**Hand-over after the customer visit: robotic lawn mower**

The customer makes garden machines and has its own moulding shop, press shop and assembly line. It buys in motors, battery packs and electronics. Its dealers want a battery mower that keeps a family lawn short by itself inside a boundary wire. Planned volume is 40,000 a year.

**What it must do**
- Mow up to 1,500 m² twice a week, on slopes up to 40%.
- Run 65 minutes on a charge, at an average draw of 80 W from a 36 V system.
- Offer cutting heights from 25 to 55 mm, set without reaching under the mower.
- Notice an obstacle from any side at a push of no more than 30 N, and turn away.
- Stop the blades within 2 s when someone lifts it. IEC 60335-2-107 applies.
- Let the owner change blades without tools.

**What it must fit**
- The customer's garage: at most 780 mm long, 580 mm wide and 330 mm high.
- One person carries it: at most 16 kg.
- The existing dock. Its arm is 80 mm wide and 30 mm high, and centred 115 mm above the ground. Two sprung pads on its end, 40 mm apart, press with 5 N each and give 42 V and 2.5 A. The arm can reach 100 mm in behind the nose.

**Where it lives**
Outdoors from spring to autumn, in sun, rain and wet clippings. Owners will hose it down, so IP56.

**Money and service**
The factory cost should stay below €320. Dealers must be able to replace the battery, a wheel motor or a damaged outer panel separately, with ordinary tools.

# The design

## What the lawn asks of wheels and battery

I size the drive at the 16 kg limit. On a 40% slope (21.8°) gravity pulls back with 157 N × 0.371 = 58 N. Rolling on grass, taken as 8% of the load, adds 12 N. Two driven wheels of 125 mm radius then need 70 × 0.125 / 2 = 4.4 N m each.

A 2.5 Ah pack would hold 90 Wh and last 67 minutes at 80 W, and would fall short once it had lost 4% by ageing. The pack is therefore 36 V × 3 Ah = 108 Wh, with dearer cells of the same size, and lasts 81 minutes. The cutter must still be frugal to keep to 80 W.

For the knocks I take the whole weight of this design, 14.1 kg or 140 N, level at one caster's tread, and upright at one drive wheel, there with half of it, 70 N, sideways.

## Choosing the layout

| Question | Chosen | Alternative | Why the alternative loses |
|---|---|---|---|
| Drive | two driven rear wheels, two front casters | four driven wheels | two more gearmotors of 0.9 kg, and drive wheels for casters, bring an estimated 17 kg; their cost also strains the €320 |
| Sensing a bump | whole hood floats on four posts | rigid body with a front bumper | the nose lies about 0.5 m ahead of the axle and sweeps sideways in a turn, so blows come from the side too |
| Cutting height | cutter moves in a fixed hull | hull moves on its wheels | the drive would lift most of the mower, and a 40 mm stroke carries the contacts off the dock's pads unless the hull first returns to one height |
| Blades | three small pivoting blades | rigid bar, 280 × 40 × 2 mm | at 2,400 rpm the bar holds about 36 J, one 5.5 g blade about 2.5 J |

The cutting circle is 280 mm, centred 180 mm ahead of the axle. A caster's swivel axis is 225 mm from the cutter's. Less the guard's 149 mm and the caster's 66 mm swing, 10 mm remain. A 300 mm circle, with its guard 10 mm larger in radius, would leave the casters no clearance.

## A cutter that climbs inside a sealed hull

A 54 mm brushless motor drives the disc directly: 0.25 N m × 251 rad/s = 63 W, with a tip speed of 35 m/s. Both long edges of each blade are ground, because the disc reverses.

The motor stands in a cup that slides on two 8 mm rods, 116 mm apart. A rubber bellows seals cup to hull. An M8 screw lifts the cup by ±20 mm, giving 20 to 60 mm. The height motor's 0.07 N m becomes 0.2 N m through gears of 24 and 68 teeth, enough for about 170 N at a thread friction of 0.2 and a tenth lost in the gears; the drive is rated at 150 N. The thread climbs at 3.2°, far below its friction angle, so it holds without power. Moulded faces stop both ends.

The guard's skirt reaches 7 mm below the blades and is open only in front. A locking ring holds the blades on their pins. It twists by 5° and latches, without tools.

## Turning the wheels

| Item | Needed | Given |
|---|---|---|
| Gearmotor | 4.4 N m at 16 kg | 5 N m rated, 11 N m peak |
| Speed | – | 40 rpm × 0.785 m = 0.52 m/s |
| Flange screws | 70 N × 125 mm + 140 N × 25 mm, over 40 mm between pairs: 153 N each | 4.2 mm screws, to be tested |

Each gearmotor hangs on an aluminium flange that also holds a 6901 bearing and a shaft seal. A hexagonal metal hub takes the torque into the plastic rim. The tyre has two staggered rows of 24 lugs.

Each caster turns on a 12 mm stem in two 6901 bearings. Under 140 N at the ground, 95 mm below the lower bearing's middle, the stem sees 13.3 N m / 168 mm³ = 79 MPa.

## A hood that feels touch and lifting

Each post has a ball in a socket on a close-wound spring, which stands stiff until about 4 N. Four posts give way at about 16 N. The hood then floats 9 mm and squeezes corner buffers for 4 mm more. At about 15 mm the arches would touch the tyres.

A magnet under the hood tells a three-axis sensor which way it moved. Lifting raises plungers by up to 8 mm, and Hall sensors read them. The carrying grip is part of the hood, so the hand that lifts the mower also stops the blades. The mower's weight then hangs on the posts' springs, whose hold on their spigots is to be tested.

## Materials for 40,000 a year

At this volume moulds and press tools pay. Draft and even walls shape the moulded pieces.

| Pieces | Material | Process and what it asks |
|---|---|---|
| Top panel, badge, cowl, nose band, visor, console, keys, wheel covers | ASA, for sun | injection moulded; 1° draft on the main walls |
| Bumper, wheel arches, tail apron | PP, gives under knocks | injection moulded; slides for screw holes in bumper and arches |
| Tub, lid, drum, guard, rims, battery cover, gear cover, post caps, bellows ring | PP-GF30 | injection moulded; 3.7 mm hull wall |
| Motor cup and lid, cutting disc, locking ring | PA6-GF30 | injection moulded; nut, bushes and blade pins moulded in |
| Caster wheels, plungers, ball studs, pinion | PA6 | injection moulded |
| Height gear, ball sockets | acetal | injection moulded |
| Light guide, status bar | PC | injection moulded |
| Tyres | TPE | moulded over the rims |
| Motor flanges | aluminium A380 | die cast, then seats bored |
| Wheel hubs | sintered stainless steel | pressed and sintered; one straight pull |
| Caster forks, stems | S355, C10C | stamped; cold headed |
| Height screw, disc hub | 303, aluminium 6061-T6 | turned |
| Blades | stainless 420 | stamped, hardened, ground |
| Blade pins | stainless 304 | cold headed, neck turned |
| Post springs | stainless 304 and 301 | coiled from wire |
| Contacts | phosphor bronze | stamped, nickel plated |
| Seals, bellows, buffers | EPDM, silicone | pressed; gaskets die cut |

Motors, battery, bearings, shaft seals, ultrasonic sensors, the M12 connector and standard screws are bought. One small Hall board serves five places: four posts and the height's home position.

## Keeping water out and leads slack

Seventeen screws press the lid on a silicone cord 3.7 mm high in a 3 mm groove, a squeeze of 0.7 mm. O-rings seal the gearbox screws, contacts and post caps, and a membrane vent evens out the pressure.

Only two leads join lid and tub, each with a loop that lets the lid be held 250 mm up. The hood's three leads end in one M12 plug, with slack to raise the hood by 200 mm. The cutter's lead has a loop for its stroke.

## Building and opening it

1. Build cup and drum, and fit them over the rods in the tub. Turn in the height screw, then add its gear and cover.
2. Fit bellows, guard and disc hub, then drives, casters and contacts.
3. Fit battery, boards and the finished lid with console and posts.
4. Fit the wheels. Plug in the hood, lower it and drive its four screws.
5. Fit disc, blades and locking ring.

For service, four screws free the hood. Under the lid, four more release the battery cover with the main board on it. A wheel motor comes out sideways with its flange and bearing, once its wheel is off and its lead unplugged. The outer panels are held together by screws.

## Check against the brief

- **Size:** met, 705 × 525 × 291 mm against 780 × 580 × 330 allowed.
- **Mass:** not shown yet; the model has 14.1 kg of the 16 allowed. The wiring and the boards' components are not in this figure; 1.9 kg is left for them and for what a stronger cutting motor adds. Their weights must be added up before release.
- **40% slope:** torque met, 4.4 N m needed at the 16 kg limit against 5 rated. Grip on wet grass is to be tested.
- **65 minutes at 80 W, 36 V:** to be tested. On paper the full 108 Wh give 81 minutes; the usable charge and the real draw decide. 65 minutes take 87 Wh, or 80%, so the pack may lose 19% by ageing before it falls short.
- **1,500 m² twice a week:** to be tested. One charge sweeps 0.52 m/s × 0.28 m × 3,900 s = 568 m². If half of that is fresh grass, a full pass takes about 11 hours with charging.
- **Cutting height:** met, 20 to 60 mm by motor, where 25 to 55 are asked.
- **Bump at 30 N:** to be tested; estimated onset 16 N.
- **Blades stop in 2 s:** missed. With the motor braking I estimate just under 2 s cold. Windings 60 K warmer have 24% more resistance and brake about a fifth weaker, so the disc then turns for over 2 s, too long for fingers under a lifted mower. The cutting motor must brake more strongly, or get a brake of its own, and stop the disc with clear margin even when warm, which may cost weight and money. Its braking torque and its room are still to be worked out: at the highest cut only 3 mm remain between motor and height screw, and the bosses for the guard's screws leave less than 2 mm beside it. The model that follows still has the weaker motor, and it can't be released until that is changed.
- **IEC 60335-2-107 and IP56:** to be tested; the first can't be passed until the blades stop in time.
- **Boundary wire:** to be tested. Its pickups belong on the front board, which is modelled bare.
- **Sun and wet clippings:** to be tested; the PP and PC pieces outside need UV-stabilised grades.
- **Blades without tools:** met; the locking ring is unlatched and twisted by hand.
- **Dock:** met. The window is 116 mm wide and 78 to 138 mm high, for an arm 80 mm wide that stands 100 to 130 mm high. The contacts are 40 mm apart like the pads, and lie about 90 mm behind the nose, where the arm reaches 100.
- **Separate replacement:** met; a wheel motor is changed together with its flange and bearing.
- **€320:** not costed; the parts list has to be priced before release. Two driven wheels, moulded structure and the shared sensor board serve it.

I see two weak spots, and both stay open. At the lowest cut the guard is only 13 mm above the ground and may touch bumps; ending the stroke at the 25 mm asked would leave 18 mm, which trials on rough lawns must settle. One bearing per drive wheel leaves part of the tilting load to the gearmotor, whose life needs testing. That part must first be worked out and compared with what the motor's maker allows; if it is too much, the flange needs a second bearing.

design.py (build123d, millimetres) builds the pieces and their assembly, and ends with product, the parts list, where each made piece names the folder of its shop programs. Its other words: bodies: what moves as one, the first standing still; joins: how the copies of a body hold; joints: a tree, each at 0 in the pose drawn; stops: copies that meet at the end of a range; loops: pins that close a linkage; couples: gears, screws, belts and cables; rolls: how it runs on the floor; springs: their two ends; cables: drawn only; order: each copy with the way it comes from, and how far; show: about six seconds of the product at work; along: threaded on before the wire is fixed; bends: pressed aside as the other moves; limbs: a latch, tab or flap that bends as part of its piece; yearly: how many are made in a year; spec: the ratings, loads, sizes and flows of such a product; drives: what moves each axis; tools: tool points with their payload. Part 1 of 4:

FILE: design.py
"""Robotic lawn mower: a floating hood over a sealed chassis, two driven wheels, two casters and a three-blade cutting disc.

x runs toward the tail from the drive axle, y to the mower's right, z up from the lawn.
"""

import functools
import math

from build123d import *


WALL = 3  # of the large mouldings
HULL = 3.7  # of tub and lid
DRAFT = 1  # degrees
FINE_DRAFT = 0.6  # on bosses, ribs and bores
SEAT_DRAFT = 0.55  # in the seats of the guide rods
SHUT_OFF = 4  # degrees, where the halves of a mould shut on each other
CORNER_R, HULL_CORNER_R, ROOT_R = 1.5, 1.9, 1  # inside corners: of a wall, of the hull, and at the foot of a boss
PRESS, FLOAT = 0.09, 0.2  # a bearing in a moulded seat: interference, and room along the axis; it is shut in by shoulders and spacers
TIGHT = 0.004  # a bearing on a steel shaft (k5) or in an aluminium bore (K7)
SEAM = 0.4  # between two pieces of the hood
CHAMFER = 0.5  # leads into a seat, or onto a shaft
FAR = 400  # cutters reach so far to each side
SCREW_D, PILOT_D, CLEAR_D, BOSS_D = 4.2, 3.3, 4.6, 8.4  # thread-forming screw 4.2 and its holes
SMALL_D, SMALL_PILOT_D, SMALL_CLEAR_D, SMALL_BOSS_D = 2.9, 2.3, 3.2, 6.4  # thread-forming screw 2.9

# Hood. Outlines are corners (x, y, radius) of the right half, from nose to tail.
HOOD_PLAN = [(-466, 0, 1200), (-458, 124, 40), (-268, 238, 130), (-150, 242, 900), (183, 229, 26), (200, 130, 500), (209, 0, 700)]
CROWN = [  # x, height in the middle, y and height of the shoulder, y and height of the edge
    (-490, 213, 60, 212.5, 120, 211),
    (-440, 224, 90, 222.5, 145, 218.5),
    (-380, 235, 125, 231, 175, 220),
    (-310, 247, 152, 240, 215, 221),
    (-240, 259, 160, 250.5, 239, 228),
    (-170, 270, 163, 260.5, 242, 242),
    (-100, 280.5, 165, 270, 240, 258),
    (-30, 289, 165, 277.5, 238, 269),
    (35, 289, 165, 277, 236, 267),
    (95, 279, 160, 267.5, 234, 250),
    (145, 260, 155, 251, 232, 224),
    (185, 234, 150, 225, 230, 194),
    (218, 203, 145, 193, 230, 160),
]
EDGE_R = 10  # where the crown turns down
BROW_Z = 211  # lower edge of the panel round the nose
SEAM_X = -21  # between panel and cowl
TAIL_Z = 188  # lower edge of the cowl
KNEE_X, TIP_X = -289, -223  # the light strip bends down, and ends on the band
LIGHT_H, LIGHT_RUN, LIGHT_INSET, LIGHT_T = 14, 18, 2, 3.6
LIGHT_LIP_END = KNEE_X - 8  # the guide's lip ends square ahead of the knee
STRIP, STRIP_LEAD_Y = (8, 1.6), 20  # the LED strip: width and thickness; its lead
CARRIER_INSET, CARRIER_T = 8, 2.2  # the wall that the strip is stuck on
VISOR_INSET, TRIM_WALL = 4.5, 2.5
VISOR_TOP = BROW_Z - LIGHT_H
SHELF_INSET, SHELF_DROP = 33, TRIM_WALL + 0.2  # inner edge of the visor's hidden shelf, and its depth under the brow
SHELF_Z = BROW_Z - SHELF_DROP
BADGE_X, BADGE_D, BADGE_T = -350, 110, 1.6
BADGE_FLAT = 0.4  # depth of a flat on its rear edge that takes the gate's scar
POSTS = [(-309, 157, 30), (102, 179, 0)]  # x, y and turn of the hood's posts, each under a visible screw
POST_TOP = 231  # the hood rests on its sockets here
WELL_D = 14  # round the heads of those screws
WINDOW = [(SEAM_X - 40, 168, 0), (97, 115, 10), (117, 0, 330)]  # over the keypad, at the foot of its bevel
WINDOW_Z, WINDOW_BEVEL, WINDOW_LIP = 262, 35, 8.5
WINDOW_TAB = (112, 18, 2.4)  # in the middle of its rear lip: x of the tip, width, thickness
SEAM_SCREW, SEAM_TAB_W = (-9, 194, 257), 16  # ties the cowl to a tab of the panel
BUMPER_PLAN = [(-499, 0, 1200), (-487, 146, 44), (-322, 249, 170), (-137, 260, 0)]
BUMPER_Z, BUMPER_END, BUMPER_R = 58, -157, 5
BAND_PLAN = [(-488, 0, 1200), (-478, 138, 36), (-322, 238, 120), (-200, 243, 0)]
BAND_BEVEL = (4, 1.1)  # along its outer edge: width, fall; it leaves a land of 0.6 at the foot of the ramp
LEDGE = [(0, 165.5, 0), (152, 165.5, 10), (219, 122, 30), (300, 122, 0)]  # top of the band seen from the front, at its tip
LEDGE_RISE = 0.8  # degrees toward the tail: the bumper's draft
LEDGE_PLAN = [(-436, 0, 0), (-435, 128, 10), (-289, 214, 60), (0, 231, 0)]  # inner edge of band and bumper, which opens toward the tail by 3 degrees
MOUTH = [(0, 72, 0), (132, 73, 60), (208, 93, 3), (140, 147, 14), (0, 148, 0)]  # in the bumper, seen from the front
POD_PLAN = [(-452, 0, 0), (-454, 148, 58), (-372, 212, 0), (-300, 212, 0)]  # back of the mouth, round the casters
DOCK_W, DOCK_Z = 116, (78, 138)  # window for the dock's contacts
SONAR_Y, SONAR_Z, SONAR_D = 81, 178, 16
ARCH_OUTER = [(-155, 58), (-155, 120), (-140, 187), (-104, 229), (-45, 258), (22, 261), (85, 245), (131, 221), (164, 188), (175, 140), (176, 66)]
ARCH_INNER = [(-146, 58), (-146, 120), (-132, 185), (-98, 225), (-44, 251), (14, 256), (66, 241), (107, 209), (133, 168), (144, 116), (145, 66)]
ARCH_Y = (229, 242, 262.5)  # hidden flange, flank and outer rim, at the front foot
ARCH_TOE = 0.036  # the arch draws in toward the tail by this slope
ARCH_TABS = [(-136, 216), (-100, 244), (107, 238), (150, 210)]  # x, z of the screws into panel and cowl
ARCH_TAB_Y = 219
ARCH_FOOT = (-170, 226.5)  # screw through the bumper's ledge
VISOR_SCREWS = [(-440, 0), (-408, 127), (-351, 162)]
BUMPER_SCREWS = [(-444, 42), (-442, 108)]
APRON_SCREWS = [(192, 72), (184, 135)]
APRON_Z = 66  # lower edge of the tail
GRIP_W, GRIP_X, GRIP_Z, GRIP_LIP = 116, 172, 90, 6  # the carrying grip, a niche in the tail: width, back wall, its foot, the lip for the fingers
MUDGUARD, MUDGUARD_T = (152, 207), 1.8  # x, y of the apron's walls behind the wheels
ARCH_TIE = (169, 78)  # x, z of the screw through that wall into the arch
TIE_GAP = MUDGUARD_T / 2 + 0.17  # from the wall's middle to that screw's head and boss
PANEL_RIBS = (-235, -165, -102, -46)
BUMP_AT, BUMP_Z, BUMP_MAGNET = (-74, 0), 241, (10, 5)  # the magnet that tells a collision
BUMP_GAP, BUMP_SQUEEZE = 9, 4  # the hood floats so far, then squeezes its buffers; the arches would meet the tyres at 15
BUMP_STROKE = BUMP_GAP + BUMP_SQUEEZE

# Drive wheels; sizes along the axle count from the mower's middle.
WHEEL_R, TREAD_R, LUGS = 125, 119.5, 24
TYRE_Y = (211, 233, 254)  # inner side, middle, outer side
RING_R, RING_Y = (99.5, 106.5), 256  # the rim's visible edge
WEB_Y, HUB_Y = 239, (230, 247)
HUB_AF, HUB_FLOOR, HUB_BORE, SHAFT_AF, SHAFT_D = 17, 3, 6.4, 10, 12
SHAFT_END = HUB_Y[1] - HUB_FLOOR  # the screw clamps the hub's floor on it
POCKETS, POCKET_TURN = 5, 37
POCKET = [(20, 7, 3), (60, 23, 8), (83, 11, 4)]  # half of one, from the hub outward
HOOK_R, HOOK_W, HOOK_T, HOOK_ROOT, BARB = 92, 12, 1.6, RING_Y - 3.3, 0.7
CATCH_Y = WEB_Y - 0.2  # the barbs' faces
SEAT_Y = 208  # face of the gearmotor
SEAT_D, SEAT_SCREWS = 46, [(x, z) for x in (-34, 34) for z in (-20, 20)]
FLANGE_SIZE, FLANGE_T, FLANGE_BOSS_D, FLANGE_H = (82, 56, 8), 4, 29.6, 18
GEARBOX_D, GEARBOX_L, DRIVE_MOTOR_L, GEARBOX_PCD, DRIVE_RATIO = 42, 58, 62, 36, 150
WHEEL_BEARING, SHAFT_SEAL, BEARING_608 = (12, 24, 6), (12, 22, 7), (8, 22, 7)  # 6901, DIN 3760 and 608: bore, outside, width
PILOT_H = 3  # the gearbox's centring ring
GEARBOX_RING, CONTACT_RING = (3, 1), (4, 1.5)  # O-rings round the screws that pass the hull: bore, cord
RING_DEPTH, RING_WIDTH = 0.75, 1.3  # of an O-ring's seat, in cords

# Chassis
GASKET_T, GASKET_GAP, FOAM_T, FOAM_GAP = 1.5, 1.2, 3, 2  # rubber and foam sheet, free and squeezed
TUB_PLAN = [(-405, 120, 24), (-278, 197, 60), (148, 197, 30)]
FLOOR_Z, RIM_Z, RIM_W, RIM_H = 92, 166, 6.5, 6
GROOVE, SEAL = (4, 3), (3, 3.7)  # width and height
LID_SCREWS = [(-414.5, 92), (-414.5, 0), (-332, 172.5), (-240, 206.5), (-150, 206.5), (-62, 206.5), (62, 206.5), (157.5, 142), (157.5, 76)]
LID_EAR_D = 10
TONGUE = (2.4, 12)  # under the lid: locates it, and keeps its edge straight against the seal
DECK_Z = RIM_Z + HULL  # top of the lid's flat part
DOME_PLAN, DOME_Z = [(-272, 72, 56), (-46, 180, 20), (130, 134, 22)], 235
SOCKET_AT, SOCKET_D, VENT_AT, VENT_D = (-376, 0), 16, (-374, 60), 12  # M16 x 1.5 and M12 x 1.5
M12_FACE, M12_TAIL, M12_REACH, M12_BEND, M12_ARM = 4, 15, 8.5, 26, 29  # the hood's socket and angled plug, M12 A to IEC 61076-2-101
PLUG_Z, HOOD_LEAD = DECK_Z + M12_FACE, 3
BUFFER, BUFFER_Z, BUFFER_CELLS = (12, 30, 22), 96, (4, 8)  # bore, outside and height; its foot; size and count of its holes
BUFFERS = [((-419.5, 143), [(-400, 117), (-368, 139)]), ((165, 182), [(145, 160), (136, 187)])]  # each one's axis, and the roots of its bracket's two ribs
BRACKET_Z = (BUFFER_Z + BUFFER[2], 142)
BATTERY_X, BATTERY, BATTERY_Z = 88, (70, 150, 44), 61
BATTERY_TOP, POCKET_Z = BATTERY_Z + BATTERY[2], BATTERY_Z - FOAM_GAP
BATTERY_PAD, PAD_Y = (40, 15), 55
COVER_SCREWS = [(BATTERY_X + x, 95) for x in (-18, 18)]
BOARD_T, BOARD_HOLE = 1.6, 3.2
MAIN_BOARD, MAIN_Z, MAIN_HOLES = (104, 180), 118, [(x, y) for x in (-46, 46) for y in (-84, 0, 84)]
FRONT_X, FRONT_BOARD, FRONT_Z, FRONT_HOLES = -334, (40, 160), 110, [(13, -62), (13, 62), (-14, 0)]
SENSOR_BOARD, SENSOR_PITCH = (46, 16), 38
SENSOR_HOLES = [(k * SENSOR_PITCH / 2, 0) for k in (-1, 1)]
LID_BOARD, LID_BOARD_Z, LID_HOLES = (44, 130), DOME_Z - 11, [(x, y) for x in (-16, 16) for y in (-59, 59)]  # hangs under the collision magnet
LID_BOARD_SCREWS = [(BUMP_AT[0] + x, y) for x, y in LID_HOLES]
LID_RIBS, LEAD_CLIP_Y, SENSOR_LEAD = ((-220, 104), (-150, 138)), 152, 3  # x and inner end of the ribs under the deck; their notches hold the lift sensors' leads
CONTACT_AT, CONTACT_W, CONTACT_T, CONTACT_TOP, CONTACT_R = (-388, 20), 22, 0.76, 132, 3
CONTACT_REACH, CONTACT_TAIL = CONTACT_AT[0] - TUB_PLAN[0][0] + 0.2, 8  # from its screw to the tub's nose, and back
CABLE_FORKS = [(-270, 128), (-180, 128), (-90, 128)]
SKIRT_X, SKIRT_Y, SKIRT_Z, SKIRT_RAMP = (-272, 100), 188, 38, 36  # keeps hands and feet from the blades
MAIN_PLUGS = {
    "left wheel": (-34, -68), "cutter": (-34, -42), "battery": (-34, -16), "charge": (-34, 10), "height": (-34, 32), "right wheel": (-34, 68),
    "front": (42, -58), "lid": (42, -26), "home": (42, 16), "keypad": (42, 44),
}
FRONT_PLUG = (12, -30)
LID_PLUGS = {"main": (14, 26), "hood": (-13, -20), "front left": (-12, 44), "front right": (-12, -44), "rear left": (0, 56), "rear right": (0, -56)}
SENSOR_PLUG = (9, 0)

# Casters
CASTER_AT, CASTER_R, CASTER_W, TRAIL = (-378, 107), 40, 30, 26
TOWER_D, TOWER_Z, TOWER_RIB_Z = 30, 131, 122
SWIVEL_BEARING, SWIVEL_SPACER = WHEEL_BEARING, (12.2, 16)  # the spacers' bore and outside
FORK_T, FORK_R, FORK_GAP, FORK_TOP, FORK_HALF, FORK_EYE = 3.04, 6, 42, 88, 18, 12
FORK_DROP = FORK_TOP - CASTER_R
STEM_D, STEM_L, STEM_TAP, STEM_HEAD = 11.97, round(TOWER_Z - FORK_TOP + FORK_T - 0.5, 1), 15, (24, 3)
AXLE_HOLE, AXLE_SLEEVE = 6.2, (12, 5.9)  # M6; the flange of the sleeves that stick in the wheel's bearings

# Cutting unit, at a cutting height of 40
CUT_X, CUT_R, CUT_Z, CUT_RANGE = -180, 140, 40, 20
CUT_AT = (CUT_X, 0)
PIVOT_R, BLADES = 108, 3
BLADE_T, BLADE_W, BLADE_HEEL, BLADE_BEVEL = 0.91, 22, 11, 20
PIN_D, PIN_NECK, PIN_HEAD, PIN_TOP = 8, 5.8, (13, 2), 52
BLADE_TIP = CUT_R - PIVOT_R
BLADE_OUTLINE = [(-BLADE_HEEL, -BLADE_W / 2, 5), (BLADE_TIP, -BLADE_W / 2, 1), (BLADE_TIP, BLADE_W / 2, 1), (-BLADE_HEEL, BLADE_W / 2, 5)]
BLADE_HOLE = PIN_D + 0.3
DISC_R, DISC_Z, DISC_T, DISC_SEAT = 122, 42, 2.4, 49
LOCK_R, LOCK_Z, LOCK_T, LOCK_TURN = (96, 120), 39.6, 2.5, 5
LOCK_WAY = math.radians(LOCK_TURN) * PIVOT_R
CLAW_TURN, CLAW_W, CLAW_T, CLAW_LIP = 60, 12, 3, 8  # bayonet claws that carry the ring halfway between the pins
LATCH_TURN, LATCH, LATCH_DOG = 90, (8, 40), (6, 7)  # the tongue beside a claw, and its dog, which passes through the disc: width, length
DOG_Y = (LATCH_DOG[1] - LATCH[1]) / 2 + 2
PIN_GROOVE, PIN_GROOVE_D = (46, 49), 6.6  # keys the pin in the disc
PIN_NECK_Z = (LOCK_Z - LOCK_T - 0.1, LOCK_Z)
PIN_END = PIN_NECK_Z[0] - 2
HUB_D, HUB_BOSS_D, HUB_T, HUB_TOP, HUB_PCD, HUB_FLAT = 41, 16, 6, 60, 29, 7
HUB_FOOT = DISC_SEAT - WALL
HUB_PROFILE = [(HUB_BOSS_D / 2 - 0.5, HUB_FOOT), (HUB_BOSS_D / 2, HUB_FOOT + 0.5), (HUB_BOSS_D / 2, DISC_SEAT), (HUB_D / 2, DISC_SEAT), (HUB_D / 2, DISC_SEAT + HUB_T), (HUB_BOSS_D / 2, DISC_SEAT + HUB_T), (HUB_BOSS_D / 2, HUB_TOP - 0.5), (HUB_BOSS_D / 2 - 0.5, HUB_TOP)]
GUARD_R, GUARD_Z, GUARD_EDGE, GUARD_SKIRT = 149, 58, 45, 33  # the skirt reaches below the blades
GUARD_MOUTH = (96, 116)  # half the width of its gap in front, where the grass comes in: at the edge, at the skirt's foot
CUP_R, CUP_Z, CUP_TOP = 42, 63, 160
CUTTER_D, CUTTER_L, CUTTER_PCD, CUTTER_PILOT = 54, 62, 38, 22
CUTTER_JOURNAL, CUTTER_SHAFT = 12, 8  # the hub is clamped against the step between them
CUTTER_RING, CUTTER_GROOVE = (46, 1.5), (2, 1.2)  # O-ring round the motor's screws; width and depth of its groove
GUARD_SCREWS, CUP_SCREWS = (33, 4), (47.5, 4)  # radius, count
PLATFORM_R, PLATFORM_Z, OPENING_R = 94, 116, 46.5
BELLOWS_R, BELLOWS_GAP, BELLOWS_FOLDS, BELLOWS_SCREWS = (46, 57), 2, 4, (66, 8)
BELLOWS_BEAD, BELLOWS_RING_T = 0.6, 3.5
ROD_Y, ROD_D, ROD_L, ROD_Z, BUSH = 58, 8, 90, 120, (8, 12, 20)
SLIDER_Z = (152, 183)  # ends of the bush bosses, which are the stops
BUSH_Z = (sum(SLIDER_Z) - BUSH[2]) / 2
DRUM_R, DRUM_Z, DRUM_SCREWS = 76.5, 131, (83, 4)
ROOF_Z = SLIDER_Z[1] + CUT_RANGE  # underside of the drum's roof
MODULE, PINION_TEETH, GEAR_TEETH, GEAR_W, BACKLASH = 1.25, 24, 68, 8, 0.35
GEAR_GATE = (11, 3.5)  # a pad on the web takes the gate, clear of the cover's boss: radius, diameter
GEAR_GAP = MODULE * (PINION_TEETH + GEAR_TEETH) / 2
GEAR_Z, LIFT_FACE_Z = ROOF_Z + 12, ROOF_Z + 6
LIFT_D, LIFT_L, LIFT_PCD, LIFT_BOSS, LIFT_SHAFT = 22, 50, 17, (12, 2), (4, 12, 3.5)  # gearmotor; shaft: diameter, length, across the flat
LEAD_D, LEAD_PITCH, LEAD_TIP, LEAD_FLAT, LEAD_COLLAR, LEAD_JOURNAL = 8, 1.25, 151, 7, 11, (6, 6)
LEAD_SEAT_Z, LEAD_COLLAR_Z, LEAD_END = ROOF_Z + WALL, ROOF_Z + WALL + BEARING_608[2], GEAR_Z + GEAR_W + LEAD_JOURNAL[1]
LEAD_CREST = LEAD_D - 0.06  # 6g: the bearing passes over the thread
LEAD_PROFILE = [
    (LEAD_CREST / 2 - 0.8, LEAD_TIP), (LEAD_CREST / 2, LEAD_TIP + 0.8), (LEAD_CREST / 2, LEAD_SEAT_Z - 1), ((LEAD_D + TIGHT) / 2, LEAD_SEAT_Z),
    ((LEAD_D + TIGHT) / 2, LEAD_COLLAR_Z), (LEAD_COLLAR / 2, LEAD_COLLAR_Z), (LEAD_COLLAR / 2, GEAR_Z), (LEAD_D / 2, GEAR_Z),
    (LEAD_D / 2, GEAR_Z + GEAR_W), (LEAD_JOURNAL[0] / 2, GEAR_Z + GEAR_W), (LEAD_JOURNAL[0] / 2, LEAD_END - 0.5), (LEAD_JOURNAL[0] / 2 - 0.5, LEAD_END),
]
NUT_AF, NUT_L, NUT_TOP = 12, 12, SLIDER_Z[1] - 1
GEAR_COVER_SCREWS = [(41, 43), (-39, 43)]
HOME_X, LEAD_HOLE, LEAD_NOTCH = -60, (-16, -22), (-26, -72, 196)  # the cutting motor's lead lies in open slots of the cup's lid and of the drum
HOME_SCREWS = [(HOME_X, y) for y, _ in SENSOR_HOLES]
MAGNET, MAGNET_SEAT, ROD_SEAT = (6, 3), 6.15, ROD_D + 0.15

# Hood posts
POST_FLOOR, POST_BORE, LIFT, POST_RING = 145, 22, 8, (26, 1.5)  # the O-ring seals the cap on its well
PLUNGER_D, PLUNGER_TOP, PLUNGER_FOOT, PLUNGER_PLAY = 14, 165.5, 3, 0.5
PLUNGER_FLAT = 10.1  # from the axis: a flat on the foot keeps the gate's scar off the bore
BUMP_WIRE, BUMP_BORE, BUMP_COILS, GRIP_COILS = 1.8, 10, 13, 4  # close-wound; so many coils at each end grip a spigot
BUMP_L, SPIGOT_D, SPIGOT_L = BUMP_COILS * BUMP_WIRE, BUMP_BORE + 0.3, GRIP_COILS * BUMP_WIRE
SPRING_TOP, BEND_Z = PLUNGER_TOP + BUMP_L, PLUNGER_TOP + BUMP_L / 2
BALL_D, BALL_Z, NECK_D, STUD_Z, STUD_COLLAR = 11, 211, 6, 196, (17, 2.5)
FINGER_T, FINGER_Z, FINGER_BITE, FINGER_GAP = 1.9, (BALL_Z - 4, BALL_Z + 9), 0.6, 4.8  # the socket's two fingers: thickness, mouth and root, barb, gap
SOCKET_WALL = [(BALL_D / 2 + FINGER_T, FINGER_Z[1] + FINGER_T), (BALL_D / 2 + FINGER_T + 0.16, FINGER_Z[0])]  # outside of the fingers
SOCKET_AF, SOCKET_KEY = 9.5, 3  # the hexagon that holds the socket while its screw is driven, and its depth in the hood
CAP_R, CAP_T, CAP_COLLAR = 16.5, 2.5, (21.5, 4.5)
BEAD_D, BEAD_Z, BEAD_LEAD = 24, DECK_Z + CAP_T + 3, 0.7  # the bead of the cap's collar: diameter, underside and lead-in
BOOT_R = (CAP_COLLAR[0] / 2 - 0.5, STUD_COLLAR[0] / 2 - 0.45)  # the boot is stretched over both collars
BOOT_SEAT_R = BOOT_R[0] + (BEAD_D - CAP_COLLAR[0]) / 2  # and as much over the bead
BOOT_FOLDS = (BOOT_R[0], 15.5, BEAD_Z, STUD_Z - 2, 3, 1)  # inner and outer radius, foot, head, count and wall
BOOT_FOOT_D, BOOT_LIP = 27, (BALL_D, 2)  # the lip's bore and thickness
LIFT_SPRING, LIFT_SPRING_L = (20, 0.9), DECK_Z - POST_FLOOR - PLUNGER_FOOT  # outside and wire; fitted length
LEAN = round(math.degrees(math.asin(BUMP_STROKE / (BALL_Z - BEND_Z))), 1)

# Console
CONSOLE_PLAN = [(-34, 170, 10), (112, 127, 14), (123, 0, 500)]
CHEEK = [(-22, 161, 265), (45, 141, 265), (96, 126, 254)]  # top edge of the walls beside the keys
BULKHEAD = [(0, 281, 600), (CHEEK[0][1], CHEEK[0][2], 0)]  # y, z of the wall ahead of the keys
CONSOLE_Z, KEY_Z = 253, 259
CONSOLE_SCREWS = [(-22, 146), (-22, 50), (100, 108), (108, 42)]
BIG_KEY, BIG_KEY_AT = (40, 60, 5), (41, 89)
SMALL_KEY, SMALL_KEY_X, SMALL_KEY_PITCH = (26, 33, 3), 34, 37
KEY_FLANGE, KEY_TRAVEL = 1.3, 0.9
KEY_BEVEL = {BIG_KEY: 32, SMALL_KEY: 22}  # degrees, above the console
KEY_STEMS = {BIG_KEY: [(x, y) for x in (-12, 12) for y in (-20, 20)], SMALL_KEY: [(0, 0)]}  # each over a switch
STATUS_X, STATUS_BAR, STATUS_FLANGE = 5, (8, 230, 1.5), 1.2
SPEAKER_AT, SPEAKER, RAIN_AT, RAIN_D = (98, 0), (28, 5), (72, 52), 5
KEYPAD_X, KEYPAD_BOARD, KEYPAD_Z = 35, (92, 254), 240
KEYPAD_HOLES = [(x, y) for x in (-40, 40) for y in (-92, 0, 92)]
MAT, MAT_X, SWITCH_H = (54, 250, 5), 39, 5
MAT_LIP, MAT_RIM = 1.1, 3  # the rim's squeeze and width
DRAIN_W, DRAIN_T = 3, 1.2  # the gutter that empties the mat past the stop key: width, floor
KEYPAD_PLUG, SPEAKER_PLUG, RAIN_PLUG = (-26, 46), (42, -28), (42, 74)
KEYPAD_SCREWS = [(KEYPAD_X + x, y) for x, y in KEYPAD_HOLES]
MAT_EARS = [(x, y) for x, y in KEYPAD_SCREWS if x > MAT_X and y]
CEILING = CONSOLE_Z - TRIM_WALL
MAT_TOP = CEILING - KEY_FLANGE
KEYS = [(BIG_KEY_AT[0], k * BIG_KEY_AT[1], BIG_KEY) for k in (1, -1)] + [(SMALL_KEY_X, k * SMALL_KEY_PITCH, SMALL_KEY) for k in (-1, 0, 1)]
SWITCHES = [(x + u, y + v) for x, y, size in KEYS for u, v in KEY_STEMS[size]]


def slope(degrees):
    return math.tan(math.radians(degrees))


def both(points):
    """Each point and its twin on the left."""
    return [(p[0], side * p[1], *p[2:]) for p in points for side in ((1, -1) if p[1] else (1,))]


def whole(half):
    """A closed outline from its right half."""
    return half + [(x, -y, r) for x, y, r in half[::-1] if y]


def front_view(half):
    """A closed outline in (y, z) from its right half."""
    return half + [(-y, z, r) for y, z, r in half[::-1] if y]


def oblong(x, y, length, width, radius):
    return [(x + i * length / 2, y + k * width / 2, radius) for i, k in ((-1, -1), (1, -1), (1, 1), (-1, 1))]


def outline(corners, inset=0, least=0.5):
    """The wire through corners (x, y, radius), drawn `inset` inside them; no radius shrinks below `least`."""
    points = [Vector(c[0], c[1]) for c in corners]
    hand = math.copysign(1, sum(a.cross(b).Z for a, b in zip(points, points[1:] + points[:1])))
    bends = []
    for k, (at, corner) in enumerate(zip(points, corners)):
        come, go = (at - points[k - 1]).normalized(), (points[(k + 1) % len(points)] - at).normalized()
        turn = math.atan2(come.cross(go).Z, come.dot(go))
        at += Vector(0, 0, hand).cross(come + go) * (inset / (1 + come.dot(go)))
        if corner[2]:
            radius = max(corner[2] - inset * hand * math.copysign(1, turn), least)
            leg, bulge = radius * abs(math.tan(turn / 2)), radius * (1 / math.cos(turn / 2) - 1)
            bends.append((at - come * leg, at + (go - come).normalized() * bulge, at + go * leg))
        else:
            bends.append((at,))
    edges = []
    for bend, following in zip(bends, bends[1:] + bends[:1]):
        if len(bend) > 1:
            edges.append(Edge.make_three_point_arc(*bend))
        edges.append(Edge.make_line(bend[-1], following[0]))
    return Wire(edges)


def prism(corners, z0, z1, inset=0, draft=DRAFT, true_at=None, plane=Plane.XY, least=0.5):
    """A solid on an outline from z0 to z1 that narrows toward z1; it has the outline's size at `true_at`, or else at z0."""
    rate = math.copysign(1, z1 - z0) * slope(draft)
    ends = [plane.offset(z) * outline(corners, inset + rate * (z - (z0 if true_at is None else true_at)), least) for z in (z0, z1)]
    return Solid.make_loft(ends, ruled=True)


def across(corners, inset=0):
    """An outline in (x, z), drawn through the whole width."""
    return prism(corners, -FAR, FAR, inset, draft=0, plane=Plane.XZ)


def slab(z0, z1):
    return Solid.make_box(4 * FAR, 2 * FAR, z1 - z0, Plane((-2 * FAR, -FAR, z0)))


def peg(at, d, z0, z1, draft=FINE_DRAFT):
    """A boss, or the core of a hole: d across at z0, and growing by its draft toward z1."""
    plane = Plane((at[0], at[1], z0), x_dir=(1, 0, 0), z_dir=(0, 0, z1 - z0))
    if not draft:
        return Solid.make_cylinder(d / 2, abs(z1 - z0), plane)
    return Solid.make_cone(d / 2, d / 2 + abs(z1 - z0) * slope(draft), abs(z1 - z0), plane)


def pilot(at, d, mouth, bottom):
    """The cored hole of a thread-forming screw."""
    return peg(at, d, mouth, bottom, -FINE_DRAFT)


def ring_seat(at, ring, face):
    """The counterbore in which an O-ring seals the face round a screw."""
    bore, cord = ring
    return peg(at, bore + 2 * RING_WIDTH * cord, face + RING_DEPTH * cord, face, 2)


def ring_groove(at, ring, face):
    """The groove of an O-ring in a face that looks up."""
    bore, cord = ring
    return peg(at, bore + cord + RING_WIDTH * cord, face - RING_DEPTH * cord, face, draft=0) - peg(at, bore + cord - RING_WIDTH * cord, face - RING_DEPTH * cord, face, draft=0)


def lead_in(at, d, mouth, toward, size=CHAMFER):
    """The chamfer at the mouth of a hole that runs from there toward another height."""
    return peg(at, d, mouth + math.copysign(size, toward - mouth), mouth, 45)


def seat(at, d, mouth, floor):
    """A bearing's seat, with its lead-in."""
    return peg(at, d, mouth, floor, draft=0) + lead_in(at, d, mouth, floor)


def hexagon(across_flats, z0, z1, draft=0):
    return prism([(x, y, 0) for x, y in polar(across_flats / math.sqrt(3), 6)], z0, z1, draft=draft)


def rib(a, b, tip, root, t=1.6, draft=FINE_DRAFT):
    """A rib from a to b in the plan, t thick at the height of its tip and growing toward its root."""
    a, b = Vector(*a[:2]), Vector(*b[:2])
    plane = Plane((a + b) / 2, x_dir=b - a, z_dir=(0, 0, 1))
    return prism(oblong(0, 0, (b - a).length, t, 0), root, tip, draft=draft, true_at=tip, plane=plane)


def turned(profile):
    """A solid of revolution about z from corners (r, z) or (r, z, radius)."""
    return Solid.revolve(Face(Plane.XZ * outline([(*c, 0)[:3] for c in profile])), 360, Axis.Z)


def polar(radius, count, start=0, at=(0, 0)):
    turns = [math.radians(start + 360 * k / count) for k in range(count)]
    return [(at[0] + radius * math.cos(t), at[1] + radius * math.sin(t)) for t in turns]


def cut(*tools):
    add(list(tools), mode=Mode.SUBTRACT)


def rounded_end(solid, end, radius):
    """The solid with the edges of its lowest (0) or highest (-1) face rounded."""
    return solid.fillet(radius, solid.edges().group_by(Axis.Z)[end])


def roots(body, z):
    """The edges round all that stands on, or is sunk in, the level faces at that height."""
    return [edge for face in body.faces().filter_by(Plane.XY) if abs(face.center().Z - z) < 0.01 for wire in face.inner_wires() for edge in wire.edges()]


# ---------------------------------------------------------------- hood


def crown_height(row, y):
    """A gentle arch out to the shoulder, then a facet that falls to the edge."""
    _, middle, shoulder_y, shoulder, edge_y, edge = row
    arch = lambda v: middle - (middle - shoulder) * (v / shoulder_y) ** 2
    facet = lambda v: math.log1p(math.exp((abs(v) - shoulder_y - 14) / 7))
    return arch(y) - (arch(edge_y) - edge) * facet(y) / facet(edge_y)


def crown_middle(x):
    before, after = next(pair for pair in zip(CROWN, CROWN[1:]) if x < pair[1][0])
    return before[1] + (after[1] - before[1]) * (x - before[0]) / (after[0] - before[0])


@functools.cache
def crown(depth):
    """All that lies under the hood's top face, or `depth` below it."""
    sections = []
    for k, row in enumerate(CROWN):
        before, after = CROWN[max(k - 1, 0)], CROWN[min(k + 1, len(CROWN) - 1)]
        points = []
        for step in range(-10, 11):
            y = (row[4] + 22) * step / 10
            along = (crown_height(after, 0) - crown_height(before, 0)) / (after[0] - before[0])
            sideways = (crown_height(row, y + 1) - crown_height(row, y - 1)) / 2
            points.append(Vector(row[0], y, crown_height(row, y) - depth * math.hypot(1, along, sideways)))
        feet = [Vector(p.X, p.Y, 20) for p in (points[-1], points[0])]
        sections.append(Wire([Edge.make_spline(points, parameters=list(range(21))), *Wire.make_polygon([points[-1], *feet, points[0]], close=False).edges()]))
    return Solid.make_loft(sections)


def hood_wall(inset, z0=40, z1=320):
    return prism(whole(HOOD_PLAN), z0, z1, inset, true_at=BROW_Z)


@functools.cache
def hood_body(depth):
    """The outer shape of panel and cowl, or what lies `depth` inside it."""
    with BuildPart() as body:
        add(hood_wall(depth))
        add(crown(depth), mode=Mode.INTERSECT)
        fillet(body.faces().sort_by(Axis.Z)[-1].edges(), EDGE_R - depth)
    return body.part


def arch_y(y, x):
    return y - (x - ARCH_OUTER[0][0]) * ARCH_TOE


def arch_wire(y, share, inset=0):
    """The arch's curve, `share` of the way from the flank's edge to the wheel opening."""
    corners = [Vector(*a) + (Vector(*b) - Vector(*a)) * share for a, b in zip(ARCH_OUTER, ARCH_INNER)]
    curve = Edge.make_spline(corners, parameters=list(range(len(corners))))
    flat = [curve.position_at(k / 16) + curve.tangent_at(k / 16).cross(Vector(0, 0, inset)) for k in range(17)]
    spots = [Vector(p.X, arch_y(y, p.X), p.Y) for p in flat]
    feet = [Vector(p.X, p.Y, 20) for p in (spots[-1], spots[0])]
    return Wire([Edge.make_spline(spots, parameters=list(range(17))), *Wire.make_polygon([spots[-1], *feet, spots[0]], close=False).edges()])


def arch_way(inset=-SEAM):
    """What the wheel arches take out of panel and cowl."""
    return Solid.extrude(Face(arch_wire(-FAR, 0, inset)), Vector(0, 2 * FAR, 0))


def under_brow(drop=0, run=0, knee_r=30):
    """All that lies under and ahead of the panel's front edge, or of a line `drop` below and `run` ahead of it."""
    fall = (BROW_Z - LEDGE[-1][1]) / (TIP_X - KNEE_X)
    return across([(-600, BROW_Z - drop, 0), (KNEE_X - run + drop / fall, BROW_Z - drop, knee_r), (KNEE_X - run + BROW_Z / fall, 0, 0), (-600, 0, 0)])


def ledge(depth=0):
    """All that lies under the top of the nose band, or `depth` below it."""
    section = Plane.YZ.offset(TIP_X) * outline(front_view(LEDGE[1:] + [(LEDGE[-1][0], -20, 0)]), depth)
    way = Vector(1, 0, slope(LEDGE_RISE))
    return Solid.extrude(Face(section).translate(way * -FAR), way * 2 * FAR)


def ledge_height(x, y, depth=0):
    """On the ledge's level parts, ahead of the ramp or beside it."""
    return LEDGE[0 if abs(y) < LEDGE[1][0] else -1][1] + (x - TIP_X) * slope(LEDGE_RISE) - depth


def behind(x):
    return Solid.make_box(2 * FAR, 2 * FAR, 2 * FAR, Plane((x, -FAR, -FAR / 4)))


def badge_body(depth, d):
    return peg((BADGE_X, 0), d, 200, 270, draft=0) - crown(depth)


def hang(bosses):
    """Bosses and ribs under the crown end inside its wall."""
    return [s for boss in bosses for s in (boss & crown(WALL / 2)).solids()]


def screw_bosses(places):
    """Bosses under the crown for screws that come from below at (x, y, z)."""
    add(hang([peg(p, BOSS_D, p[2], 300) for p in places]))
    cut(*[s for p in places for s in (pilot(p, PILOT_D, p[2], 300) & crown(WALL + 0.3)).solids()])


def post_wells(post):
    """The sunk seats of the screws that hold the hood on its posts. Under each, a sleeve locks the socket's fingers on their ball."""
    places, (finger_r, mouth), key_z = both([post[:2]]), SOCKET_WALL[1], POST_TOP - SOCKET_KEY
    bore = 2 * finger_r + 0.3
    add(hang([peg(p, bore + 3.6, mouth, 300) for p in places]))
    for p in places:
        cut(peg(p, WELL_D, POST_TOP + TRIM_WALL, 300, DRAFT), peg(p, CLEAR_D, POST_TOP, 300, draft=0))
        cut(peg(p, bore, mouth, key_z, -FINE_DRAFT), lead_in(p, bore - 0.1, mouth, key_z, 0.7), Pos(*p) * hexagon(SOCKET_AF + 0.3, key_z, POST_TOP, DRAFT))


def over_seam_tabs():
    """The room over the panel's two tabs, where the cowl's bosses stand."""
    x, _, z = SEAM_SCREW
    return [prism(oblong(x, y, 2 * (x - SEAM_X - 0.7), SEAM_TAB_W + 4, 0), z, 300, draft=-SHUT_OFF) for _, y, _ in both([SEAM_SCREW])]


def arch_screws(front):
    return both([(x, arch_y(ARCH_TAB_Y, x), z) for x, z in ARCH_TABS if (x < SEAM_X) == front])


def panel_outline():
    return [under_brow(), ledge(TRIM_WALL), arch_way()]


def make_top_panel():
    with BuildPart() as panel:
        add(hood_body(0))
        cut(hood_body(WALL))
        cut(behind(SEAM_X - SEAM / 2))
        for opening in panel_outline():
            cut(opening)
        add((peg((BADGE_X, 0), BADGE_D + 2 * WALL, 200, 270) & crown(WALL / 2)) - crown(WALL + BADGE_T))  # floor of the badge's recess
        cut(badge_body(BADGE_T, BADGE_D + SEAM))
        cut(rib((BADGE_X - BADGE_D / 2 - 17, 0), (BADGE_X - BADGE_D / 2 + 1, 0), 220, 240, 1.6) - crown(1.1))  # notch to prise the badge out
        screw_bosses(both([(*p, SHELF_Z) for p in VISOR_SCREWS]) + arch_screws(front=True))
        add(hang([rib((x, -130), (x, 130), crown_middle(x) - 15, 300) for x in PANEL_RIBS]))
        add(hang([rib((PANEL_RIBS[0] - 4, y), (PANEL_RIBS[-1] + 4, y), 200, 300) - crown(11) for y in (-100, -34, 34, 100)]))
        gussets = [((PANEL_RIBS[2], 0), (PANEL_RIBS[3], 0)), ((BUMP_AT[0], -34), (BUMP_AT[0], 34))]
        add(hang([peg(BUMP_AT, BUMP_MAGNET[0] + 3.8, BUMP_Z, 300)] + [rib(a, b, BUMP_Z + 21, 300) for a, b in gussets]))
        cut(peg(BUMP_AT, BUMP_MAGNET[0] + 0.15, BUMP_Z + BUMP_MAGNET[1], BUMP_Z), peg(BUMP_AT, BUMP_MAGNET[0] - 1.8, 290, BUMP_Z) & crown(WALL))
        post_wells(POSTS[0])
        for (x, y, z), room in zip(both([SEAM_SCREW]), over_seam_tabs()):
            root, tip = SEAM_X - 2, x + BOSS_D / 2 + 2
            tab = prism(oblong((root + tip) / 2, y, tip - root, SEAM_TAB_W, 0), z - WALL, 300, draft=-FINE_DRAFT) - room
            add(hang([tab] + [rib((root - 26, y + k * 6), (root + 1, y + k * 6), z + 2, 300) for k in (1, -1)]))
            cut(peg((x, y), CLEAR_D, z - WALL, z, draft=0))
    return panel.part


def make_badge():
    with BuildPart() as badge:
        add(badge_body(BADGE_T, BADGE_D))
        add(crown(0), mode=Mode.INTERSECT)
        cut(behind(BADGE_X + BADGE_D / 2 - BADGE_FLAT))
    return badge.part


def window(grow):
    """The bevelled opening over the keypad."""
    return prism(whole(WINDOW), 300, WINDOW_Z - 12, -grow, WINDOW_BEVEL, true_at=WINDOW_Z)


def cowl_outline():
    return [slab(0, TAIL_Z), arch_way()]


def make_rear_cowl():
    with BuildPart() as cowl:
        add(hood_body(0))
        cut(hood_body(WALL) - (window(WALL + 0.4) - crown(WINDOW_LIP)))
        add(behind(SEAM_X + SEAM / 2), mode=Mode.INTERSECT)
        tip, width, t = WINDOW_TAB
        cut(window(0) - (prism(oblong(tip + 6, 0, 12, width, 1.5), WINDOW_Z - 4, 300, true_at=WINDOW_Z) & crown(WINDOW_LIP - t)))
        for opening in cowl_outline():
            cut(opening)
        screw_bosses(both([(*p, TAIL_Z) for p in APRON_SCREWS] + [SEAM_SCREW]) + arch_screws(front=False))
        post_wells(POSTS[1])
    return cowl.part


def under_light(lift=0):
    return under_brow(LIGHT_H - lift, LIGHT_RUN - lift, 34)


def make_light_guide():
    ears = both(VISOR_SCREWS)
    with BuildPart() as guide:
        add(hood_wall(LIGHT_INSET))
        add(under_brow(), mode=Mode.INTERSECT)
        cut(hood_wall(LIGHT_INSET + LIGHT_T, z1=BROW_Z - TRIM_WALL))
        cut(hood_wall(LIGHT_INSET + 8) - [peg(p, 36, 150, 250, draft=0) for p in ears])  # ears round the panel's bosses remain
        cut(*[peg(p, BOSS_D + 0.8, 150, 250, draft=0) for p in ears])
        cut(hood_wall(LIGHT_INSET + LIGHT_T) & behind(LIGHT_LIP_END))
        cut(under_light())
        cut(ledge())
    return guide.part


def under_line(drop):
    """All that lies under a line within the light band, `drop` from its upper edge."""
    return under_brow(drop, drop * LIGHT_RUN / LIGHT_H, 32)


def make_led_strip():
    """Stuck on the visor, it shines outward through the guide, across the nose and down both legs."""
    width, t = STRIP
    top = SHELF_DROP + 0.8
    with BuildPart() as strip:
        add(hood_wall(CARRIER_INSET - t))
        add(under_line(top), mode=Mode.INTERSECT)
        cut(hood_wall(CARRIER_INSET), under_line(top + width), ledge(-WALL))
    return strip.part


def strip_lead_slot():
    foot, top = VISOR_TOP - 5, SHELF_Z - TRIM_WALL - 0.5
    front = prism(whole(HOOD_PLAN), foot - 1, top + 1, CARRIER_INSET - 0.3, SHUT_OFF, true_at=top)
    return prism(oblong(HOOD_PLAN[0][0] + 10, STRIP_LEAD_Y, 20, HOOD_LEAD + 3, 0), foot, top, draft=3) & front


def sonar_places():
    """On the visor's inner face, looking ahead."""
    face = hood_wall(VISOR_INSET + TRIM_WALL).find_intersection_points(Axis((-600, SONAR_Y - SONAR_D / 2, SONAR_Z), (1, 0, 0)))[0][0]
    return [Plane((face.X, y, SONAR_Z), x_dir=(0, 1, 0), z_dir=(-1, 0, 0)).location for y in (SONAR_Y, -SONAR_Y)]


def make_visor():
    """Above its face it steps in behind the light guide, carries the LED strip, and ends in a shelf."""
    shelf, inside = SHELF_Z - TRIM_WALL, CARRIER_INSET + CARRIER_T
    with BuildPart() as visor:
        add(hood_wall(VISOR_INSET) & under_light())
        add(hood_wall(CARRIER_INSET) & under_line(SHELF_DROP))
        cut(hood_wall(VISOR_INSET + TRIM_WALL) & under_light(-TRIM_WALL), hood_wall(inside, z1=shelf), hood_wall(SHELF_INSET))
        cut(hood_wall(inside) & behind(VISOR_SCREWS[-1][0] + 14), strip_lead_slot())
        for x, y in both(BUMPER_SCREWS):  # a web ties each boss to the wall
            web = rib((x - 3, y), (x - 20, y), 150, shelf + 1, 1.3)
            add([peg((x, y), BOSS_D, 150, shelf + 1), web & hood_wall(inside - 1), web & hood_wall(VISOR_INSET + 1, z1=VISOR_TOP - 1)])
        cut(ledge())
        for p in both(BUMPER_SCREWS):  # cored from both ends
            foot = ledge_height(*p)
            cut(pilot(p, PILOT_D, foot - 1, foot + 19), peg(p, PILOT_D, foot + 21, SHELF_Z + 1))
        cut(*[peg(p, CLEAR_D, shelf - 1, SHELF_Z, draft=0) for p in both(VISOR_SCREWS)])
        cut(*[place * peg((0, 0), SONAR_D, -4, 10, draft=0) for place in sonar_places()])
    return visor.part


def make_sonar():
    with BuildPart() as sonar:
        add(turned([(0, -16), (7, -16), (7, -4.6), (9.5, -4.6), (9.5, -2.2), (SONAR_D / 2 - 0.03, -2.2), (SONAR_D / 2 - 0.03, 2.6, 0.6), (6.4, 2.6), (6.4, 2), (0, 2)]))
    return sonar.part


def top_rim(body, ahead_of):
    """The edges where a body's top meets its walls."""
    top = [f for f in body.faces() if f.normal_at().Z > 0.5]
    return [e for f in top for e in f.edges() if sum(e in other.edges() for other in top) == 1 and e.center().X < ahead_of - 1]


def make_nose_band():
    with BuildPart() as band:
        add(prism(whole(BAND_PLAN), 100, 180, draft=0))
        add(ledge(), mode=Mode.INTERSECT)
        chamfer(top_rim(band, BAND_PLAN[-1][0]), *BAND_BEVEL)
        cut(ledge(TRIM_WALL))
        cut(prism(whole(LEDGE_PLAN), 100, 180, draft=0), behind(TIP_X - SEAM))
        cut(*[peg(p, CLEAR_D, 150, 170, draft=0) for p in both(BUMPER_SCREWS)])
    return band.part


def mouth(grow):
    """The recess in the bumper's nose, between its upper bar and its lower lip."""
    return prism(front_view(MOUTH), -510, -380, -grow, 1.5, true_at=-490, plane=Plane.YZ) - prism(whole(POD_PLAN), 0, 200, grow, draft=0)


def bumper_body(depth):
    with BuildPart() as body:
        add(prism(whole(BUMPER_PLAN), 0, 200, depth, draft=0))
        add(ledge(TRIM_WALL + depth), mode=Mode.INTERSECT)
        fillet(top_rim(body, BUMPER_PLAN[-1][0]), BUMPER_R - depth)
        cut(mouth(depth))
    return body.part


def bumper_outline():
    fall = 2 * FAR * slope(LEDGE_RISE)
    below = across([(BUMPER_END, BUMPER_Z + 2, 0), (BUMPER_END - 2 * FAR, BUMPER_Z + 2 - fall, 0), (BUMPER_END - 2 * FAR, -50, 0), (BUMPER_END, -50, 0)])
    return [behind(BUMPER_END), below, prism(whole(LEDGE_PLAN), 100, 300, draft=0)]

def make_bumper():
    low, high = DOCK_Z
    with BuildPart() as bumper:
        add(bumper_body(0))
        cut(bumper_body(WALL))
        for opening in bumper_outline():
            cut(opening)
        cut(prism(oblong(0, (low + high) / 2, DOCK_W, high - low, 4), -460, -440, draft=0, plane=Plane.YZ))
        cut(*[peg(p, CLEAR_D, ledge_height(*p, 7), 180, draft=0) for p in both(BUMPER_SCREWS + [ARCH_FOOT])])
    return bumper.part


def arch_body(depth, past=0):
    flange_y, flank_y, rim_y = ARCH_Y
    return Solid.make_loft([arch_wire(flange_y - past, 0, depth), arch_wire(flank_y, 0, depth + 0.3), arch_wire(rim_y + past, 0.85, depth)], ruled=True)


def inward(corners, x, reach):
    """An outline in (x, z) that stands on the arch's hidden flange and reaches toward the middle."""
    root = arch_y(ARCH_Y[0], x) + WALL
    return prism(corners, -root, reach - root, draft=FINE_DRAFT * (reach > 2 * WALL), plane=Plane.XZ)


def make_right_arch():
    foot_x, foot_z = ARCH_FOOT[0], ledge_height(BUMPER_END, ARCH_FOOT[1], TRIM_WALL)
    with BuildPart() as arch:
        add(arch_body(0))
        for x, z in ARCH_TABS:  # each tab stands on a web behind the flank
            toward = -math.copysign(1, x)
            add(inward([(x - 8 * toward, z, 0), (x + 34 * toward, z, 0), (x + 6 * toward, z - 38, 0), (x - 8 * toward, z - 38, 0)], x, WALL - 0.5))
        add(inward(oblong(foot_x + 7, foot_z + 8, 26, 16, 0), foot_x, WALL - 0.5))
        cut(arch_body(WALL, past=1), slab(0, ARCH_OUTER[0][1]), slab(0, ARCH_OUTER[-1][1]) & behind(0))
        add([inward(oblong(x, z - WALL / 2, 12, WALL, 0), x, ARCH_Y[0] + WALL - ARCH_TAB_Y + 6) - arch_way(WALL - 0.5) for x, z in ARCH_TABS])
        add(inward(oblong(foot_x, foot_z + 7, BOSS_D, 14, 0), foot_x, arch_y(ARCH_Y[0], foot_x) + WALL - ARCH_FOOT[1] + BOSS_D / 2))
        cut(*[peg((x, arch_y(ARCH_TAB_Y, x)), CLEAR_D, z - WALL - 1, z + 1, draft=0) for x, z in ARCH_TABS])
        cut(ledge(TRIM_WALL) & slab(foot_z - 1, foot_z + 5) & peg(ARCH_FOOT, 1.6 * BOSS_D, 0, 200, draft=0))
        cut(pilot(ARCH_FOOT, PILOT_D, foot_z - 1, foot_z + 15))
        tie_y, outboard = MUDGUARD[1] + TIE_GAP, Rot(Z=90) * behind(ARCH_Y[0] - 4) - arch_body(WALL / 2)
        add(Plane.XZ * peg(ARCH_TIE, BOSS_D, -tie_y, -ARCH_Y[2]) - outboard)
        cut(Plane.XZ * pilot(ARCH_TIE, PILOT_D, -tie_y, -ARCH_Y[0] - 2.5))
    return arch.part


def make_left_arch():
    with BuildPart() as arch:
        add(mirror(make_right_arch(), Plane.XZ, mode=Mode.PRIVATE))
    return arch.part


def apron_outline():
    """The sides of the grip and the two ends lean by over 3 degrees, since the mould shuts along them."""
    half, top, lean, end = GRIP_W / 2, TAIL_Z - WALL - GRIP_LIP, 3.5, ARCH_OUTER[-1][0] + 1
    grip = prism([(-half - lean, APRON_Z - 10, 0), (half + lean, APRON_Z - 10, 0), (half - lean, top, 14), (lean - half, top, 14)], 0, FAR, draft=0, plane=Plane.YZ)
    ends = across([(-600, APRON_Z - 1, 0), (end + lean, APRON_Z - 1, 0), (end - lean, TAIL_Z + 1, 0), (-600, TAIL_Z + 1, 0)])
    return [slab(0, APRON_Z), grip, ends]


def make_tail_apron():
    """The carrying grip is a niche in it: the hand raises the hood first, and the lift sensors stop the blades."""
    side = GRIP_W / 2 + 6
    with BuildPart() as apron:
        add(hood_wall(0.8, APRON_Z, TAIL_Z))
        cut(hood_wall(0.8 + WALL, z1=TAIL_Z - WALL), hood_wall(22))
        cut(*apron_outline())
        niche = whole([(GRIP_X, side, 8), (GRIP_X + 60, side, 0)])
        walls = prism(niche, GRIP_Z, TAIL_Z, draft=-FINE_DRAFT) - prism(niche, GRIP_Z, TAIL_Z - WALL, MUDGUARD_T, FINE_DRAFT)
        add(walls & hood_wall(0.8 + WALL / 2))
        add([rib((MUDGUARD[0], y), (210, y), APRON_Z, TAIL_Z, MUDGUARD_T) & hood_wall(0.8 + WALL / 2) for _, y in both([MUDGUARD])])
        x, z, half = *ARCH_TIE, CLEAR_D / 2
        cut(across([(x - half - 0.3, APRON_Z - 1, 0), (x + half + 0.3, APRON_Z - 1, 0), (x + half, z + half, 2), (x - half, z + half, 2)]))
        cut(*[peg(p, CLEAR_D, TAIL_Z - WALL, TAIL_Z, draft=0) for p in both(APRON_SCREWS)])
    return apron.part


# ---------------------------------------------------------------- chassis


def axle(side, y=0):
    """The plane across the drive axle, looking outward on that side."""
    return Plane((0, side * y, WHEEL_R), x_dir=(-side, 0, 0), z_dir=(0, side, 0))


def tub_body(depth):
    """The tub's outer shape, or what lies `depth` inside it."""
    length, width, _ = BATTERY
    outer_r, inner_r = HULL_CORNER_R + HULL - depth, HULL_CORNER_R + depth
    with BuildPart() as body:
        add(prism(whole(TUB_PLAN), RIM_Z + depth, FLOOR_Z + depth, depth, true_at=RIM_Z))
        fillet(body.edges().group_by(Axis.Z)[0], 4.5 - depth)
        add(rounded_end(prism(oblong(BATTERY_X, 0, length + 0.6, width + 0.6, 4), FLOOR_Z + 5, POCKET_Z - HULL + depth, depth - HULL, true_at=POCKET_Z), 0, outer_r))
        fillet(roots(body, FLOOR_Z + depth), inner_r)
        cut(Pos(CUT_X, 0) * turned([(0, FLOOR_Z - 1), (PLATFORM_R + 14 + depth * 1.15, FLOOR_Z - 1), (PLATFORM_R + depth * 0.6, PLATFORM_Z + depth, inner_r), (0, PLATFORM_Z + depth)]))
        fillet([edge for edge in roots(body, FLOOR_Z + depth) if edge.center().X < 0], outer_r)
    return body.part


def motor_seat():
    """Collar and bosses for a gearmotor's flange, about the axle."""
    root = TUB_PLAN[-1][1] - 2
    face = SEAT_Y - GASKET_GAP
    with BuildPart() as collar:
        add(peg((0, 0), SEAT_D + 7, face, root))
        add([peg(p, BOSS_D, SEAT_Y, root) for p in SEAT_SCREWS])
        add([rib((x * 0.62, z * 0.62), (x * 0.92, z * 0.92), face - 1, root, 2) for x, z in SEAT_SCREWS])
    return collar.part


def over_brackets():
    """The room round the tub's rim that stays free for the hood."""
    return slab(BRACKET_Z[1], RIM_Z + 1) - prism(whole(TUB_PLAN), RIM_Z + 1, BRACKET_Z[1], -RIM_W - 1.5, -4, true_at=RIM_Z)


def buffer_places():
    return both([place for place, _ in BUFFERS])


def make_tub():
    plan, floor, platform = whole(TUB_PLAN), FLOOR_Z + HULL, PLATFORM_Z + HULL
    rods, drum, ring = both([(CUT_X, ROD_Y)]), polar(*DRUM_SCREWS, 45, CUT_AT), polar(*BELLOWS_SCREWS, 22.5, CUT_AT)
    front = [(FRONT_X + x, y) for x, y in FRONT_HOLES]
    (_, bearing_d, bearing_w), (bracket_foot, bracket_top), (skirt_front, skirt_rear) = SWIVEL_BEARING, BRACKET_Z, SKIRT_X
    skirt = across([(skirt_front, FLOOR_Z + 1, 0), (skirt_front + SKIRT_RAMP, SKIRT_Z, 15), (skirt_rear - SKIRT_RAMP, SKIRT_Z, 15), (skirt_rear, FLOOR_Z + 1, 0)])
    with BuildPart() as tub:
        add(tub_body(0))
        add(prism(plan, RIM_Z, RIM_Z - RIM_H, -RIM_W))
        fillet(roots(tub, RIM_Z - RIM_H), HULL_CORNER_R)
        add([peg(p, BOSS_D, RIM_Z - 16, RIM_Z) for p in both(LID_SCREWS)])
        add([axle(side) * motor_seat() for side in (1, -1)])
        add([rib(a, b, bracket_foot, RIM_Z, 3) - over_brackets() for place, feet in BUFFERS for root in feet for a, b in zip(both([place]), both([root]))])
        add([peg(p, BUFFER[0] - 0.2, BUFFER_Z, bracket_top) for p in buffer_places()])
        cut(*[tool for p in buffer_places() for tool in (pilot(p, PILOT_D, BUFFER_Z, bracket_foot - 4), peg(p, 5.5, bracket_foot - 4, bracket_top))])
        cut(tub_body(HULL))
        groove_w, groove_h = GROOVE
        cut(prism(plan, RIM_Z - groove_h, RIM_Z, 0.5 - groove_w, draft=0) - prism(plan, RIM_Z - groove_h, RIM_Z, 0.5, draft=0))
        for x, y in both([CASTER_AT]):  # ribs tie each tower to both walls and to the floor
            add(peg((x, y), TOWER_D, TOWER_Z, floor - 1))
            ribs = [Rot(Z=math.copysign(turn, y)) * rib((TOWER_D / 2 - 1, 0), (reach, 0), TOWER_RIB_Z, floor - 1, 2.2) for turn, reach in ((180, 25), (121, 22), (0, 32))]
            add([Pos(x, y) * one for one in ribs])
        add([peg(p, ROD_D + 5.5, SLIDER_Z[0] - CUT_RANGE, platform - 1) for p in rods])
        add([peg(p, BOSS_D, DRUM_Z, platform - 1) for p in drum])
        add([peg(p, SMALL_BOSS_D, PLATFORM_Z + 11, platform - 1) for p in ring])
        add([peg(p, BOSS_D, BATTERY_TOP, floor - 1) for p in both(COVER_SCREWS)])
        add([peg(p, SMALL_BOSS_D, FRONT_Z, floor - 1) for p in front])
        add([rib((x, y + k * 5), (x, y + k * 13), floor + 22, floor - 1, 2) for x, y in both(CABLE_FORKS) for k in (-1, 1)])
        add([rib((x, y), (x_end, y), floor + 8, floor - 1, 2) for x, x_end, y in [(-268, -48, 160), (-268, -48, -160), (-64, 40, 42), (-64, 40, -42), (32, 136, 130), (32, 136, -130)]])
        add([rib((x + 6, y + k * (CONTACT_W / 2 + 1.3)), (x - 8, y + k * (CONTACT_W / 2 + 1.3)), FLOOR_Z - 2, FLOOR_Z + 1, 2) for x, y in both([CONTACT_AT]) for k in (-1, 1)])
        add([rib((skirt_front, y), (skirt_rear, y), SKIRT_Z - 1, FLOOR_Z + 1, 2.2) & skirt for y in (SKIRT_Y, -SKIRT_Y)])
        fillet([edge for edge in roots(tub, FLOOR_Z) if SKIRT_Y - WALL < abs(edge.center().Y) < SKIRT_Y - 1], ROOT_R)  # on the side where the blades throw stones
        for p in both([CASTER_AT]):
            low, high = FLOOR_Z + bearing_w, TOWER_Z - bearing_w - FLOAT
            cut(seat(p, bearing_d - PRESS, FLOOR_Z, low), seat(p, bearing_d - PRESS, TOWER_Z, high), peg(p, bearing_d - 2.8, TOWER_Z, FLOOR_Z))
            add([rib(a, b, low + 1, high, 1.6) for a, b in zip(polar(SWIVEL_SPACER[1] / 2 + 0.5, 3, 0, p), polar(bearing_d / 2, 3, 0, p))])  # keep the spacer on the axis
        for side in (1, -1):
            cut(axle(side) * peg((0, 0), SEAT_D, SEAT_Y - 18, SEAT_Y), *[axle(side) * pilot(p, PILOT_D, SEAT_Y, SEAT_Y - 11) for p in SEAT_SCREWS])
        cut(peg(CUT_AT, 2 * OPENING_R, PLATFORM_Z, platform, draft=0), *[peg(p, ROD_SEAT, ROD_Z, SLIDER_Z[0], SEAT_DRAFT) for p in rods])
        cut(*[lead_in(p, ROD_SEAT, SLIDER_Z[0] - CUT_RANGE, ROD_Z, 0.8) for p in rods])
        cut(*[pilot(p, PILOT_D, RIM_Z, RIM_Z - 13.5) for p in both(LID_SCREWS)], *[pilot(p, PILOT_D, DRUM_Z, platform) for p in drum])
        cut(*[pilot(p, PILOT_D, BATTERY_TOP, floor - 1.7) for p in both(COVER_SCREWS)], *[pilot(p, SMALL_PILOT_D, FRONT_Z, floor) for p in front])
        cut(*[pilot(p, SMALL_PILOT_D, PLATFORM_Z, PLATFORM_Z + 9) for p in ring])
        for p in both([CONTACT_AT]):
            cut(peg(p, 4.3, FLOOR_Z, floor, draft=0), ring_seat(p, CONTACT_RING, FLOOR_Z))
    return tub.part


def make_buffer():
    """Soft rubber, 50 Shore A. One in each corner of the hood ends its travel and its turning, and leads a blow straight into the tub."""
    bore, outside, height = BUFFER
    cell_d, cells = BUFFER_CELLS
    with BuildPart() as buffer:
        add(peg((0, 0), outside, height, 0, -FINE_DRAFT))
        cut(peg((0, 0), bore - 0.4, 0, height), lead_in((0, 0), bore, height, 0))
        cut(*[peg(p, cell_d, 0, height) for p in polar((bore + outside) / 4, cells, 180 / cells)])
    return buffer.part
